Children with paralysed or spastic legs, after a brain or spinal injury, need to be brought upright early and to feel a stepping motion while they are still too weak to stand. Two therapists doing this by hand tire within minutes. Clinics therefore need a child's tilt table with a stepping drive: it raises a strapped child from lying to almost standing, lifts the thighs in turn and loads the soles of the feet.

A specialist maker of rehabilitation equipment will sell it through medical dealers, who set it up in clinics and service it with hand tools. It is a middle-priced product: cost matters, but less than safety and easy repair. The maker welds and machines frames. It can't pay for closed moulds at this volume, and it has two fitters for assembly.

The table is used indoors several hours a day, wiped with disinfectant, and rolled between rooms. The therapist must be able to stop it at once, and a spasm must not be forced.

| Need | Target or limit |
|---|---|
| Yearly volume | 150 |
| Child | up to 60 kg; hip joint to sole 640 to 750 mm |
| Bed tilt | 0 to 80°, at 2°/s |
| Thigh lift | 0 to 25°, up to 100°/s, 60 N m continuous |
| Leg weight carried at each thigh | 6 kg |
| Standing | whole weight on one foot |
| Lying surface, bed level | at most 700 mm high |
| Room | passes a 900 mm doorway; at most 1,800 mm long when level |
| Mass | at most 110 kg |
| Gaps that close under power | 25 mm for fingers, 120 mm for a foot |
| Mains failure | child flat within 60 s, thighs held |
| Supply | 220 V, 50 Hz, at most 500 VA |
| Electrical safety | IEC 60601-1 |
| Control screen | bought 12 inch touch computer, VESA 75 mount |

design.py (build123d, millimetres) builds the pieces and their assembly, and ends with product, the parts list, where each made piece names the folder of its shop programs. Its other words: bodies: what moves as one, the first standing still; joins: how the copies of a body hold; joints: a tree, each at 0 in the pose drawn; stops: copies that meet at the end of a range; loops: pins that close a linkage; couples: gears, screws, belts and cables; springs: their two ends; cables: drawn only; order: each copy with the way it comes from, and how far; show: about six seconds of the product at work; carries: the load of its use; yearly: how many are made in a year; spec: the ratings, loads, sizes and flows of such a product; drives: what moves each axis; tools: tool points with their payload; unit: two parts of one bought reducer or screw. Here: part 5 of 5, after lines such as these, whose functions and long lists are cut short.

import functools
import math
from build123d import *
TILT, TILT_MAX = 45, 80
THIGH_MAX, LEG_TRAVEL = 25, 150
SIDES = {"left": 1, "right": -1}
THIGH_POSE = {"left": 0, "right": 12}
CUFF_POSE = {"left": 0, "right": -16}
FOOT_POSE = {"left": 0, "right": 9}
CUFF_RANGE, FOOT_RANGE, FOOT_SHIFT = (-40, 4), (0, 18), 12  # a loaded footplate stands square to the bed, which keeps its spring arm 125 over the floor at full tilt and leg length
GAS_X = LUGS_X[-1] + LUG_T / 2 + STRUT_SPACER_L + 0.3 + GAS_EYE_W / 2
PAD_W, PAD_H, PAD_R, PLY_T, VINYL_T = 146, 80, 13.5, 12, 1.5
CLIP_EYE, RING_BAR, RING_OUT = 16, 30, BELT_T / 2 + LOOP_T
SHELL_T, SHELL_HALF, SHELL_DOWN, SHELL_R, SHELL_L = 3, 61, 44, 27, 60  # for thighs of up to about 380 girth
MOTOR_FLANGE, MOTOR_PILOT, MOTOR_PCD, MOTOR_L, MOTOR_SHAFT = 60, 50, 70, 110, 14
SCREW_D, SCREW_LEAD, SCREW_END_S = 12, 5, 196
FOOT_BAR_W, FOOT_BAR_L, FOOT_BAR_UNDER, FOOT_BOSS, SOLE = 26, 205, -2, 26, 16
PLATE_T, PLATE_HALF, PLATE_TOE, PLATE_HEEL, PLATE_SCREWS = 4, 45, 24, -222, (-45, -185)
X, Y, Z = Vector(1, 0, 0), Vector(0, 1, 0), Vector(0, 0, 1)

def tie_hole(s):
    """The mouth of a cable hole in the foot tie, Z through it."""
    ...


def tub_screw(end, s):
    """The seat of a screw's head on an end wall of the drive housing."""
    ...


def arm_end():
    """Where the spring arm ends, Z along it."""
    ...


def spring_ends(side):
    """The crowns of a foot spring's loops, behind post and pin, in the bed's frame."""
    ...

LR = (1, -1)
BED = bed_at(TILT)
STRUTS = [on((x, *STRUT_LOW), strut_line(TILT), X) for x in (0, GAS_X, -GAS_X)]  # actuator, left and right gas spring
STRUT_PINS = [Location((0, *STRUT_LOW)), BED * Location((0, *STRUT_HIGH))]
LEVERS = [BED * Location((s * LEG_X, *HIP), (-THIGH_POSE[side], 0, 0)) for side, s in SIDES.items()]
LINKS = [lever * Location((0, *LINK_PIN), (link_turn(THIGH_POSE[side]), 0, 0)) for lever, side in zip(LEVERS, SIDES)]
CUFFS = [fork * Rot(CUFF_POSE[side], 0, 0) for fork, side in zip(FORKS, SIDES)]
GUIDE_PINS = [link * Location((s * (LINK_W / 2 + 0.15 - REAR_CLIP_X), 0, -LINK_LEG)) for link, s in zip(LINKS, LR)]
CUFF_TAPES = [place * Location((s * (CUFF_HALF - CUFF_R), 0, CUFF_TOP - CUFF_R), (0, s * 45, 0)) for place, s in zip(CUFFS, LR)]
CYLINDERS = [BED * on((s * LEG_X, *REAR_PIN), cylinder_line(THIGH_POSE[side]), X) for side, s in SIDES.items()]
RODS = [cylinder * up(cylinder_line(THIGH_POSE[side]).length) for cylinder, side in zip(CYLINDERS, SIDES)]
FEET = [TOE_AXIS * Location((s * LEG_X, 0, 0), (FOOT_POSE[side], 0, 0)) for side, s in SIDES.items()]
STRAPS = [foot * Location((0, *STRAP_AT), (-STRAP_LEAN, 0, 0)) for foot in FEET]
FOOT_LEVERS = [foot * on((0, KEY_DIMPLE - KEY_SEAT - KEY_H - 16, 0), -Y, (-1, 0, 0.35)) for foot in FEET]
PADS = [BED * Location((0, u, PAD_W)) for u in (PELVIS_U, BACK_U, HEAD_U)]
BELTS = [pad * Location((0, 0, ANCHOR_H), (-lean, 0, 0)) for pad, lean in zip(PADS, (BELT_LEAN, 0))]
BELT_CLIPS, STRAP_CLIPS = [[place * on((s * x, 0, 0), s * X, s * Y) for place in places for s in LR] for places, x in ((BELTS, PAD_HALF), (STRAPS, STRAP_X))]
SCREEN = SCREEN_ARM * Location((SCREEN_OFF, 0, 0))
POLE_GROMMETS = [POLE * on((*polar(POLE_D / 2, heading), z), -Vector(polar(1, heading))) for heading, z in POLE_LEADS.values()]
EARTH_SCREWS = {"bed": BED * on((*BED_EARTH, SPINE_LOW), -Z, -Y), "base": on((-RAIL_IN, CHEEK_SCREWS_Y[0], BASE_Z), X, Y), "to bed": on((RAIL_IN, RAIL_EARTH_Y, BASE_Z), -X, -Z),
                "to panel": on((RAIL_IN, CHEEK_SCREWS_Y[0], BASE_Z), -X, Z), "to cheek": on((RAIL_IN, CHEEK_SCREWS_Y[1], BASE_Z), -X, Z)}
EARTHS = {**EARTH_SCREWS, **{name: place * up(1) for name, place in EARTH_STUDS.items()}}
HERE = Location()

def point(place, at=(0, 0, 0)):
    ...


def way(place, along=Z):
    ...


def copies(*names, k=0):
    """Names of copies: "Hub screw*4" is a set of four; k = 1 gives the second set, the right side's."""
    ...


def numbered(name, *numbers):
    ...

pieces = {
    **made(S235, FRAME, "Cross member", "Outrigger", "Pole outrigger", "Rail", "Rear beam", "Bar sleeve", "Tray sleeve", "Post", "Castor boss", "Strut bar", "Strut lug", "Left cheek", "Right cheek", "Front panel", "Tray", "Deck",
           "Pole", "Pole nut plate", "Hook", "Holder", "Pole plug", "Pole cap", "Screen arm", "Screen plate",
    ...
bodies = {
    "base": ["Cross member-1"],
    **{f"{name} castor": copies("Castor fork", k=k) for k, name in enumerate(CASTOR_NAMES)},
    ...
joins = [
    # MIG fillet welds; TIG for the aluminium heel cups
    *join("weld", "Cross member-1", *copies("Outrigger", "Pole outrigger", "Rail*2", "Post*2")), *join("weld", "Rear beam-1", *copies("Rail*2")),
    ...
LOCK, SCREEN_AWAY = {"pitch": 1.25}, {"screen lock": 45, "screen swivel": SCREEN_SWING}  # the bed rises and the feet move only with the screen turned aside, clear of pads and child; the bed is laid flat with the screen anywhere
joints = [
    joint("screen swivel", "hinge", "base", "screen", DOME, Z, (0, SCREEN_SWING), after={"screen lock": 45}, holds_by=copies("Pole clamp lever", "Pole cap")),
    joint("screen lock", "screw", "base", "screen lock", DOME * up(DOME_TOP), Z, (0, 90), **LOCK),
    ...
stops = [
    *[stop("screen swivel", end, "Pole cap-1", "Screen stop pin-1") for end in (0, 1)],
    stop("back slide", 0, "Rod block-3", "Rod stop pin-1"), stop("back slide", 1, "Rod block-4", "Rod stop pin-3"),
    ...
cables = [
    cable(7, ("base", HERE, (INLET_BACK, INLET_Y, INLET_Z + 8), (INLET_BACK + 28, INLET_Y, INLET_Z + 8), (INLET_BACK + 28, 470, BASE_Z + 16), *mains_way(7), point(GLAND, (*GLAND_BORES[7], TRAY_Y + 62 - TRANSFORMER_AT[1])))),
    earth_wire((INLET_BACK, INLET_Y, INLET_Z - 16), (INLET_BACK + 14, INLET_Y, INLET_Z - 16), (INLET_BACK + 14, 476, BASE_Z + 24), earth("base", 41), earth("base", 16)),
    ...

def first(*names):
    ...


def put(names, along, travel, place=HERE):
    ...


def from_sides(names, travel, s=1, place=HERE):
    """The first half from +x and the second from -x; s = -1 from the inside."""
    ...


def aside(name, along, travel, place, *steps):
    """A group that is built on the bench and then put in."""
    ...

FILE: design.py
def earth_steps(*names):
    """Each ring terminal with its screw, or with its stud and nut."""
    steps = []
    for name in names:
        n, at = list(EARTHS).index(name) + 1, EARTHS[name]
        stud = n - len(EARTH_SCREWS)
        steps += [put(copy, Z, 14, at) for copy in ((f"Earth stud-{stud}", f"Earth lug-{n}", f"Earth nut-{stud}") if stud > 0 else (f"Rivet nut-{n}", f"Earth lug-{n}", f"Earth screw-{n}"))]
    return steps


def lever_steps(side):
    k, s = list(SIDES).index(side), SIDES[side]
    own, at, link = (lambda *names: copies(*names, k=k)), LEVERS[k], LINKS[k]
    return aside(f"{side} lever", Z, 260, BED,
                 first(*own("Thigh lever")), put(own("Push bush"), X, 12), *from_sides(own("Link bush*2"), 8), put(own("Lever hub"), -s * X, 20, at),
                 *[put([inner, outer], s * X, 30, at) for inner, outer in zip(own("Hub bearing inner*2"), own("Hub bearing outer*2"))],
                 put(own("Hub ring"), s * X, 10, at), put(own("Hub screw*4"), s * X, 25, at), put(own("Stop bar"), -Y, 10, at), put(own("Stop bar screw*2"), -Y, 40, at),
                 put(own("Cuff link"), Z, 85, link), put(own("Link pin"), X, 30), put(own("Link clip*2"), Z, 20, link),
                 *aside(f"{side} guide bar", -s * X, 10, HERE, first(*own("Guide bar")), put(own("Guide bush*2"), s * X, 8)), put(own("Guide pin"), s * X, 36), put(own("Guide clip*2"), -Z, 20, link),
                 *aside(f"{side} fork", Z, 10, link, first(*own("Cuff fork")), *from_sides(own("Swivel bush*2"), 8, -1), put(own("Fork side screw*2"), s * X, 8)), put(own("Fork screw*2"), Z, 20, link), put(own("Hub spacer"), -s * X, 10))


def cuff_steps(side):
    """Cuff and strap are screwed into the shell on the bench."""
    k, s = list(SIDES).index(side), SIDES[side]
    own, at = (lambda *names: copies(*names, k=k)), CUFFS[k]
    nuts = [{"put": [name], "path": [[-6 * n, 0, 0], way(at, 25 * Z)]} for name, n in zip(own("Swivel nut*2"), LR)]
    padding = aside(f"{side} cuff", Z, 70, at, first(*own("Cuff")), put(own("Strap keeper"), -Z, 10, at), put(own("Buckle"), s * X, 10, at),
                    put(own("Cuff loop tape", "Cuff hook tape"), Z, 10, CUFF_TAPES[k]), {"put": own("Cuff strap"), "in_place": "threaded"})
    return [*from_sides(own("Swivel sleeve*2"), 12, -1), *aside(f"{side} shell", Z, 70, at, first(*own("Cuff shell")), *nuts, *padding, put(own("Keeper screw*4"), -Z, 10, at)),
            *[step for n, plate in enumerate(own("Swivel plate*2")) for step in aside(plate, LR[n] * X, 18, HERE, first(plate), put(own("Swivel stop pin*4")[2 * n:2 * n + 2], -LR[n] * X, 10))],
            *from_sides(own("Swivel screw*2"), 20)]


def cylinder_steps(side):
    k, s = list(SIDES).index(side), SIDES[side]
    own, at = (lambda *names: copies(*names, k=k)), CYLINDERS[k]
    return [*aside(f"{side} cylinder", -Y, 80, at,
                   first(*own("Motor plate")), *[put([inner, outer], Z, 25, at) for inner, outer in zip(own("Screw bearing inner*2"), own("Screw bearing outer*2"))],
                   put(own("Bearing retainer"), Z, 10, at), put(own("Retainer screw*4"), Z, 12, at), put(own("Rest buffer"), Z, 10, at), put(own("Ball screw", "Ball nut"), Z, 60, at),
                   put(own("Servo motor", "Servo rotor"), Z, 35, at), put(own("Motor washer*4"), Z, MOTOR_L, at), put(own("Motor screw*4"), Z, MOTOR_L + 10, at),
                   put(own("Pulley spacer"), -Z, 40, at), put(own("Screw pulley", "Motor pulley"), -Z, 30, at), put(own("Screw lock nut"), -Z, 8, at),
                   put(own("Screw pulley set screw", "Motor pulley set screw"), X, 12, at), {"put": own("Toothed belt"), "in_place": "wound"},
                   put(own("Guide ring"), Z, 70, at), put(own("Push rod"), Z, 70, at), put(own("Barrel"), Z, 220, at),
                   *aside(f"{side} barrel cap", Z, 110, at, first(*own("Barrel cap")), put(own("Rod bush"), Z, 25, at), put(own("End buffer"), -Z, 10, at)),
                   put(own("Belt case"), -Z, 35, at), put(own("Tie rod*4"), -Z, 205, at), put(own("Tie rod nut*4"), -Z, 10, at),
                   *aside(f"{side} rod end", -Z, 20, at, first(*own("Rod end")), put(own("Rod end nut"), Z, 20, at)),
                   put(own("Clevis nut"), Z, 25, at), put(own("Rod clevis"), Z, 20, at)),
            put(own("Rear pin", "Front pin"), -s * X, 40), put(own("Rear clip*2"), Y, 20, at), put(own("Front clip*2"), Z, 20, at)]


def belt_steps(name, halves, k, place, clips):
    """A belt or strap is sewn on the bench, with its rings, and then screwed on."""
    own = lambda *names: copies(*[f"{name} {each}" for each in names], k=k)
    ends = []
    for clip, eye, loop, at in zip(own("clip*2"), own("ring*2"), own("loop*2"), clips[2 * k:]):
        if name == "Belt":
            ends += [put([clip, eye], Z, 10, at), {"put": [loop], "in_place": "threaded"}]
        else:
            ends += aside(loop, -Y, 50, at, first(clip, eye), {**put(loop, -Z, 60, at), "turn": {"at": point(at, (0, RING_BAR, RING_OUT)), "axis": way(at, X), "angle": 90}})
    return [*aside(f"{name} {k + 1}", Z, 70, place, first(*copies(halves[0], k=k)), put(own("loop tape", "hook tape"), Z, 10, place), put(copies(halves[1], k=k), Z, 20, place), *ends),
            *from_sides(own("screw*2"), 16)]


def pad_steps(k, name):
    """The pad is built on the bench, and screwed to its blocks when these sit on the rods."""
    wood, foam, cover, plate = copies("Pad board", "Pad foam", "Pad cover", "Pad plate", k=k) if k < 2 else copies("Head board", "Head foam", "Head cover", "Head plate")
    ears = [put(copies("Ear washer*2", k=k), -Z, 5, BED), put(copies("Ear screw*2", k=k), -Z, 20, BED)] if k < 2 else []
    belt = belt_steps("Belt", ("Trunk belt", "Belt flap"), k, BELTS[k], BELT_CLIPS) if k < 2 else []
    return [*aside(name, Z, 20, BED, first(wood), put(plate, Z, 10, BED), *ears, put(foam, Z, 40, BED), put(cover, Z, 85, BED), *belt), put(copies("Pad screw*4", k=k), -Z, 55, BED)]


def foot_steps(side):
    k, s = list(SIDES).index(side), SIDES[side]
    own, at = (lambda *names: copies(*names, k=k)), FEET[k]
    inner, outer = own("Toe bush*2")
    return [*aside(f"{side} foot", s * X, 135, HERE,
                   first(*own("Foot bar")),
                   *aside(f"{side} spring arm", -Y, 10, at, first(*own("Spring arm")), put(own("Arm plug"), Z, 80, at), put(own("Spring clevis"), Z, 15, at * arm_end()), put(own("Clevis pin"), X, 25)), put(own("Arm washer*2"), -Y, 5, at), put(own("Arm screw*2"), -Y, 40, at),
                   *aside(f"{side} footplate", Y, 30, at, first(*own("Footplate")), put(own("Heel cup"), Y, 10, at)), put(own("Footplate screw*2"), Y, 20, at), put(own("Tread"), Y, 35, at),
                   put(own("Tread screw*4"), Y, 14, at), put(own("Tread nut*4"), -Y, 8, at), *belt_steps("Strap", ("Foot strap", "Strap flap"), k, STRAPS[k], STRAP_CLIPS), *from_sides(own("Strap nut*2"), 10, -1),
                   *aside(f"{side} toe tube", s * X, 95, HERE, first(*own("Toe tube")), put(inner, -s * X, 28), put(outer, s * X, 20), put(own("Foot key"), -Y, 10, at)), put(own("Foot clamp lever"), Z, 20, FOOT_LEVERS[k])),
            put(own("Toe cap"), s * X, 10), put(own("Toe screw"), s * X, 20)]


def strut_pin_steps(k):
    return [put(copies("Strut spacer*2", k=k), (-Y, Y)[k], 30, STRUT_PINS[k]), put(copies("Strut pin", k=k), X, 175), put(copies("Strut clip*2", k=k), -Z, 20, STRUT_PINS[k])]


order = [
    # base
    first("Cross member-1"), *from_sides(copies("Outrigger", "Pole outrigger"), 20), put("Pole nut plate-1", -Y, 220), put(copies("Rail*2"), Y, 20), put("Rear beam-1", Y, 20), put(copies("Post*2"), Z, 20), put(copies("Castor boss*4"), -Z, 20),
    *from_sides(copies("Bar sleeve*4"), 42), *from_sides(copies("Tray sleeve*6"), 42),
    *from_sides(numbered("Rivet nut", 6, 7, 8, 9), 14), put(numbered("Rivet nut", 10, 11, 12, 13), -Y, 14), put(copies("Cable clamp nut*2", "Base grommet"), Y, 12), *earth_steps("base", "to bed", "to panel", "to cheek"),
    *[put(name, X, 14) for name in copies("Mains clamp nut", "Mains clamp", "Mains clamp screw")], put(copies("Battery nut*2"), Z, 12), put("Battery-1", Z, 10), put(copies("Battery screw*2"), Z, 14),
    *[put(copies("Castor stem", "Castor fork", "Castor wheels", k=k), -Z, 25) for k in range(4)],
    *aside("struts", Z, 60, HERE,
           first("Strut bar-1"), put(numbered("Strut lug", 2, 3), Z, 30), put(numbered("Strut lug", 1, 4), Z, 30), put(numbered("Cable clamp", *range(5, 10)), -Z, 10), put(numbered("Cable clamp screw", *range(5, 10)), -Z, 12),
           put(copies("Tilt actuator", "Tilt actuator tube", "Tilt actuator rod"), Z, 40, STRUTS[0]), *[put(copies("Gas spring", "Gas spring rod", k=k), Z, 40, STRUTS[0]) for k in (0, 1)], *strut_pin_steps(0)),
    *from_sides(copies("Bar washer*4"), 10), *from_sides(copies("Bar screw*4"), 60),
    *aside("tray", Z, 85, HERE,
           first("Tray-1"), *[{"put": copies(name, k=k), "path": [[0, 0, down], [-s * 30, 0, 0], [0, 0, 40]][not down:]} for name, down in (("Tray nut*3", 0), ("Deck nut*3", -6)) for k, s in enumerate(LR)],
           put(copies("Standoff*4"), -Z, 14), *earth_steps("tray", "to deck"), put(copies("Grommet*5"), -Y, 8),
           put(copies("Isolating transformer", "Power supply", "Rectifier", "Contactor", "Servo drive*2", "Control board"), Z, 85), put(copies("Transformer screw", "Unit screw*10"), -Z, 25), put(copies("Board screw*4"), Z, 10)),
    *from_sides(copies("Tray screw*6"), 50), put("Mains gland-1", -Y, 12), put("Gland nut-1", Y, 10),
    *aside("deck", Z, 12, HERE, first("Deck-1"), *earth_steps("deck"), put("Deck gasket-1", -Z, 12)), put(copies("Deck screw*6"), Z, 12),
    put(copies("Cable clamp*2", k=1), Y, 10), put(copies("Cable clamp screw*2", k=1), Y, 12),
    # bed frame
    *aside("bed frame", Z, 80, HERE,
           first("Spine-1"), put("Spine collar-1", Z, 65, BED), put("Hip boss-1", X, 115), put("Guide boss-1", -Z, 10, BED), put(numbered("Spine lug", 2, 3), -Z, 20, BED), put(numbered("Spine lug", 1, 4), -Z, 20, BED), put("Pivot tube-1", (0, -0.8, -0.6), 40, BED), put("Foot tie-1", -Z, 20, BED),
           *from_sides(copies("Side plate*2"), 45), *aside("head tie", Y, 45, BED, first("Head tie-1"), put(copies("Cylinder lug*4"), -Y, 10, BED)), put("Tie brace-1", (0, -0.6, -0.8), 20, BED),
           *from_sides(copies("Pivot bush*2"), 25), put("Spine grommet-1", -Z, 8, BED), *earth_steps("bed"),
           *from_sides(copies("Home switch*2"), 30), *from_sides(copies("Switch nut*2"), 25, -1), put(copies("Tie grommet*2"), -Z, 10, BED * tie_hole(1)), *from_sides(copies("Plate grommet*2"), 10, -1), *from_sides(copies("Cover grommet*4"), 10),
           *from_sides(copies("Cable clamp*2"), 10), *from_sides(copies("Cable clamp screw*2"), 12),
           put(copies("Length actuator", "Length actuator rod"), -Y, 370, BED), put("Length pin-1", Z, 75, BED), put(copies("Length clip*2"), -X, 20), put("Spine cover-1", Z, 10, BED),
           put("Guide block-2", -Y, 260, BED), put("Guide block-1", -Y, 150, BED), put(copies("Seat screw*4"), -Z, 16, BED), put(copies("Guide screw*4"), X, 20)),
    put("Pivot shaft-1", X, 390), *from_sides(copies("Pivot washer*2"), 10), *from_sides(copies("Pivot screw*2"), 25), *strut_pin_steps(1),
    *[step for k, (name, s) in enumerate(zip(("Left cover-1", "Right cover-1"), LR)) for step in ({"group": f"cover {k + 1}", "steps": [first(name), put(copies("Cover post*2", k=k), -s * X, 35)]},
                                                                                              {"put": [f"@cover {k + 1}"], "path": [[s * 10, 0, 0], way(BED, 130 * Z)]})],
    # drives, carriage and pads
    *lever_steps("left"), *lever_steps("right"), put("Hip axle-1", X, 200), *from_sides(copies("Axle washer*2"), 10), *from_sides(copies("Axle screw*2"), 25), *from_sides(copies("Shoulder screw*2"), 24),
    *cylinder_steps("left"), *cylinder_steps("right"),
    *aside("carriage", -Y, 345, BED,
           first("Foot deck-1"), put("Toe post-1", Z, 10, BED), put("Post spacer-1", Z, 30, BED), put("Post bridge-1", Z, 300, BED), put("Toe sleeve-1", Z, 15, BED), put("Post washer-1", -Y, 5, BED), put("Post screw-1", -Y, 25, BED),
           put(copies("Rod clamp*2"), -Z, 10, BED), put(copies("Guide rod*2"), Y, 160, BED), put(copies("Clamp screw*8"), Z, 30, BED),
           *from_sides(copies("Spring post*2"), 10, -1), *from_sides(copies("Spring screw*2"), 20),
           put("Toe axle-1", X, 170), put("Sleeve screw-1", -Y, 25, BED)),
    put("Eye screw-1", Z, 40, BED),
    *aside("pelvis pad", Z, 30, BED, first("Rod block-1"), put(copies("Back rod*2"), Y, 40, BED), put("Rod block-2", Y, 640, BED), put(copies("Rod set screw*4"), -Z, 12, BED), *from_sides(copies("Rod stop pin*2"), 30), *pad_steps(0, "pelvis cushion")),
    put(copies("Pad bolt*4"), -Z, 85, BED), put("Spine cap-1", Y, 10, BED),
    *foot_steps("left"), *foot_steps("right"), put(copies("Left foot spring", "Right foot spring"), -Z, 30, BED), *cuff_steps("left"), *cuff_steps("right"),
    put(copies("Rod block*2", k=1), Y, 440, BED), *from_sides(copies("Rod stop pin*2", k=1), 30), put(copies("Rod block*2", k=2), Y, 180, BED), *from_sides(copies("Rod stop pin*2", k=2), 30),
    *pad_steps(1, "back cushion"), *pad_steps(2, "head cushion"), put(copies("Pad clamp lever*2"), -Z, 15, BED),
    # covers and pole
    put("Drive housing-1", -Z, 180, BED), *[put(copies("Housing screw*2", k=k), Z, 14, BED * tub_screw(end, 1)) for k, end in enumerate((-1, 1))],
    {"group": "left cheek", "steps": [first("Left cheek-1"), *earth_steps("left cheek")]}, {"put": ["@left cheek"], "path": [[50, 0, 0], [0, 0, 50]]},  # in over the outrigger, and down beside the rail
    *aside("right cheek", -X, 50, HERE, first("Right cheek-1"), *earth_steps("right cheek"), put("Mains inlet-1", -X, 45), put(copies("Inlet screw*2"), -X, 12), put(copies("Inlet nut*2"), X, 8)),
    *from_sides(copies("Cheek screw*4"), 14), *aside("front panel", -Y, 15, HERE, first("Front panel-1"), *earth_steps("panel")), put(copies("Panel screw*4"), -Y, 14),
    *aside("pole", -X, 20, HERE, first("Pole-1"), put("Pole plate-1", X, 10), put("Pole plug-1", Z, 25), put(copies("Hook", "Holder"), Y, 10), put("Hook-2", -Y, 10), put("Screen stop pin-1", Z, 15),
           put("Pole foot cap-1", -Z, 12), put("Lead bush-1", X, 28), *[put(f"Pole grommet-{k + 1}", -Z, 8, place) for k, place in enumerate(POLE_GROMMETS)], put("Screen switch-1", Z, 35)),
    put(copies("Pole screw*2"), -X, 25), put(copies("Front cap*2"), -Y, 10), put(copies("Rear cap*2"), Y, 10), *from_sides(numbered("Rear cap", 3, 4), 10), put(copies("Post cap*2"), Z, 10),
    *aside("screen", Z, 15, HERE, first("Pole cap-1"), put("Screen arm-1", Z, 15, SCREEN), put("Screen plate-1", Z, 10, SCREEN), put(copies("Screen", "Screen bezel", "Screen pane"), Z, 10, SCREEN), put(copies("Screen screw*4"), -Z, 14, SCREEN),
           put("Emergency stop button-1", Z, 18, SCREEN), put("Stop contact block-1", -Z, 14, SCREEN)),
    put("Pole clamp lever-1", Z, 58), put("Hand control-1", -X, 12),
]


def stride(left, right, seconds=0.7):
    """One step: a thigh rises, its cuff and its sprung footplate follow, and the other leg straightens against its spring."""
    move = {}
    for side, high in zip(SIDES, (left, right)):
        move |= {f"{side} thigh": high * THIGH_MAX - THIGH_POSE[side], f"{side} cuff swivel": -36 * high - CUFF_POSE[side], f"{side} footplate": FOOT_RANGE[high] - FOOT_POSE[side]}
    return {"move": move, "seconds": seconds}


product = {
    "name": "Child's lower-limb rehabilitation robot: tilt table with stepping drive",
    "yearly": 150,
    "pieces": pieces, "bodies": bodies, "joins": joins, "joints": joints, "stops": stops, "cables": cables, "order": order,
    "loops": [*[{"between": [rod, "bed"], "at": point(STRUT_PINS[1], (x, 0, 0)), "axis": [1, 0, 0]} for rod, x in (("tilt rod", 0), ("left gas rod", GAS_X), ("right gas rod", -GAS_X))],
              *[{"between": [f"{side} push rod", f"{side} lever"], "at": point(place), "axis": [1, 0, 0]} for side, place in zip(SIDES, RODS)],
              *[{"between": [f"{side} guide bar", f"{side} link"], "at": point(place), "axis": [1, 0, 0]} for side, place in zip(SIDES, GUIDE_PINS)]],
    "couples": [each for k, side in enumerate(SIDES) for each in (
        {"follows": f"{side} ball screw", "drive": f"{side} cylinder stroke", "ratio": -360 / SCREW_LEAD, "between": copies("Ball screw", "Ball nut", k=k), "unit": True},
        {"follows": f"{side} motor", "drive": f"{side} ball screw", "between": copies("Motor pulley", "Screw pulley", k=k), "belt": f"Toothed belt-{k + 1}"})],
    "springs": [{"copy": f"{side.capitalize()} foot spring-1", "from": ["carriage", point(BED, spring_ends(side)[0])], "to": [f"{side} foot", point(BED, spring_ends(side)[1])]} for side in SIDES],
    "drives": [
        {"joint": "tilt", "by": copies("Tilt actuator", "Tilt actuator rod"), "rated": 505, "peak": 505, "speed": 2, "brake": True},  # 6000 N on its shortest lever, 85 mm at 80 deg; level, where the load is highest, 131 mm give 790 N m
        {"joint": "leg length", "by": copies("Length actuator", "Length actuator rod"), "rated": 1500, "peak": 1500, "speed": 6, "brake": True},
        *[{"joint": f"{side} thigh", "by": copies("Servo motor", "Servo rotor", k=k), "rated": 60, "peak": 180, "speed": 100, "brake": True} for k, side in enumerate(SIDES)],
    ],
    "tools": [{"on": "Pad cover-1", "at": point(PADS[0], (0, 0, PAD_H)), "payload_kg": 60},
              *[{"on": f"Cuff shell-{k + 1}", "at": point(place, (0, 0, -SHELL_DOWN)), "payload_kg": 6} for k, place in enumerate(CUFFS)]],
    "carries": [{"on": copies("Pad cover*2", "Head cover"), "newtons": 600}],
    "show": [{"move": {"screen lock": 45}, "seconds": 0.2}, {"move": SCREEN_AWAY, "seconds": 0.5}, {"move": {"screen lock": 0}, "seconds": 0.2},
             {"move": {"tilt": -TILT, "leg length": 100, "right thigh": -THIGH_POSE["right"], "right cuff swivel": -CUFF_POSE["right"]}, "seconds": 1.3}, {"move": {"tilt": TILT_MAX - TILT - 10, "leg length": 20}, "seconds": 1.7},
             stride(1, 0), stride(0, 1), stride(1, 0), stride(0, 1), {"move": {"tilt": 0, "leg length": 0, "right thigh": 0, "right cuff swivel": 0, "right footplate": 0}, "seconds": 0.8}],
    "spec": {"grams": 94000, "volts": 220, "watts": 500, "mates": [["Screen plate-1", "VESA 75"]],
             "loads": [{"on": "Footplate-1", "newtons": 590, "way": way(FEET[0], -Y), "at": point(FEET[0], (0, SOLE + PLATE_T, -130))}]},  # the child's whole weight on one foot
}
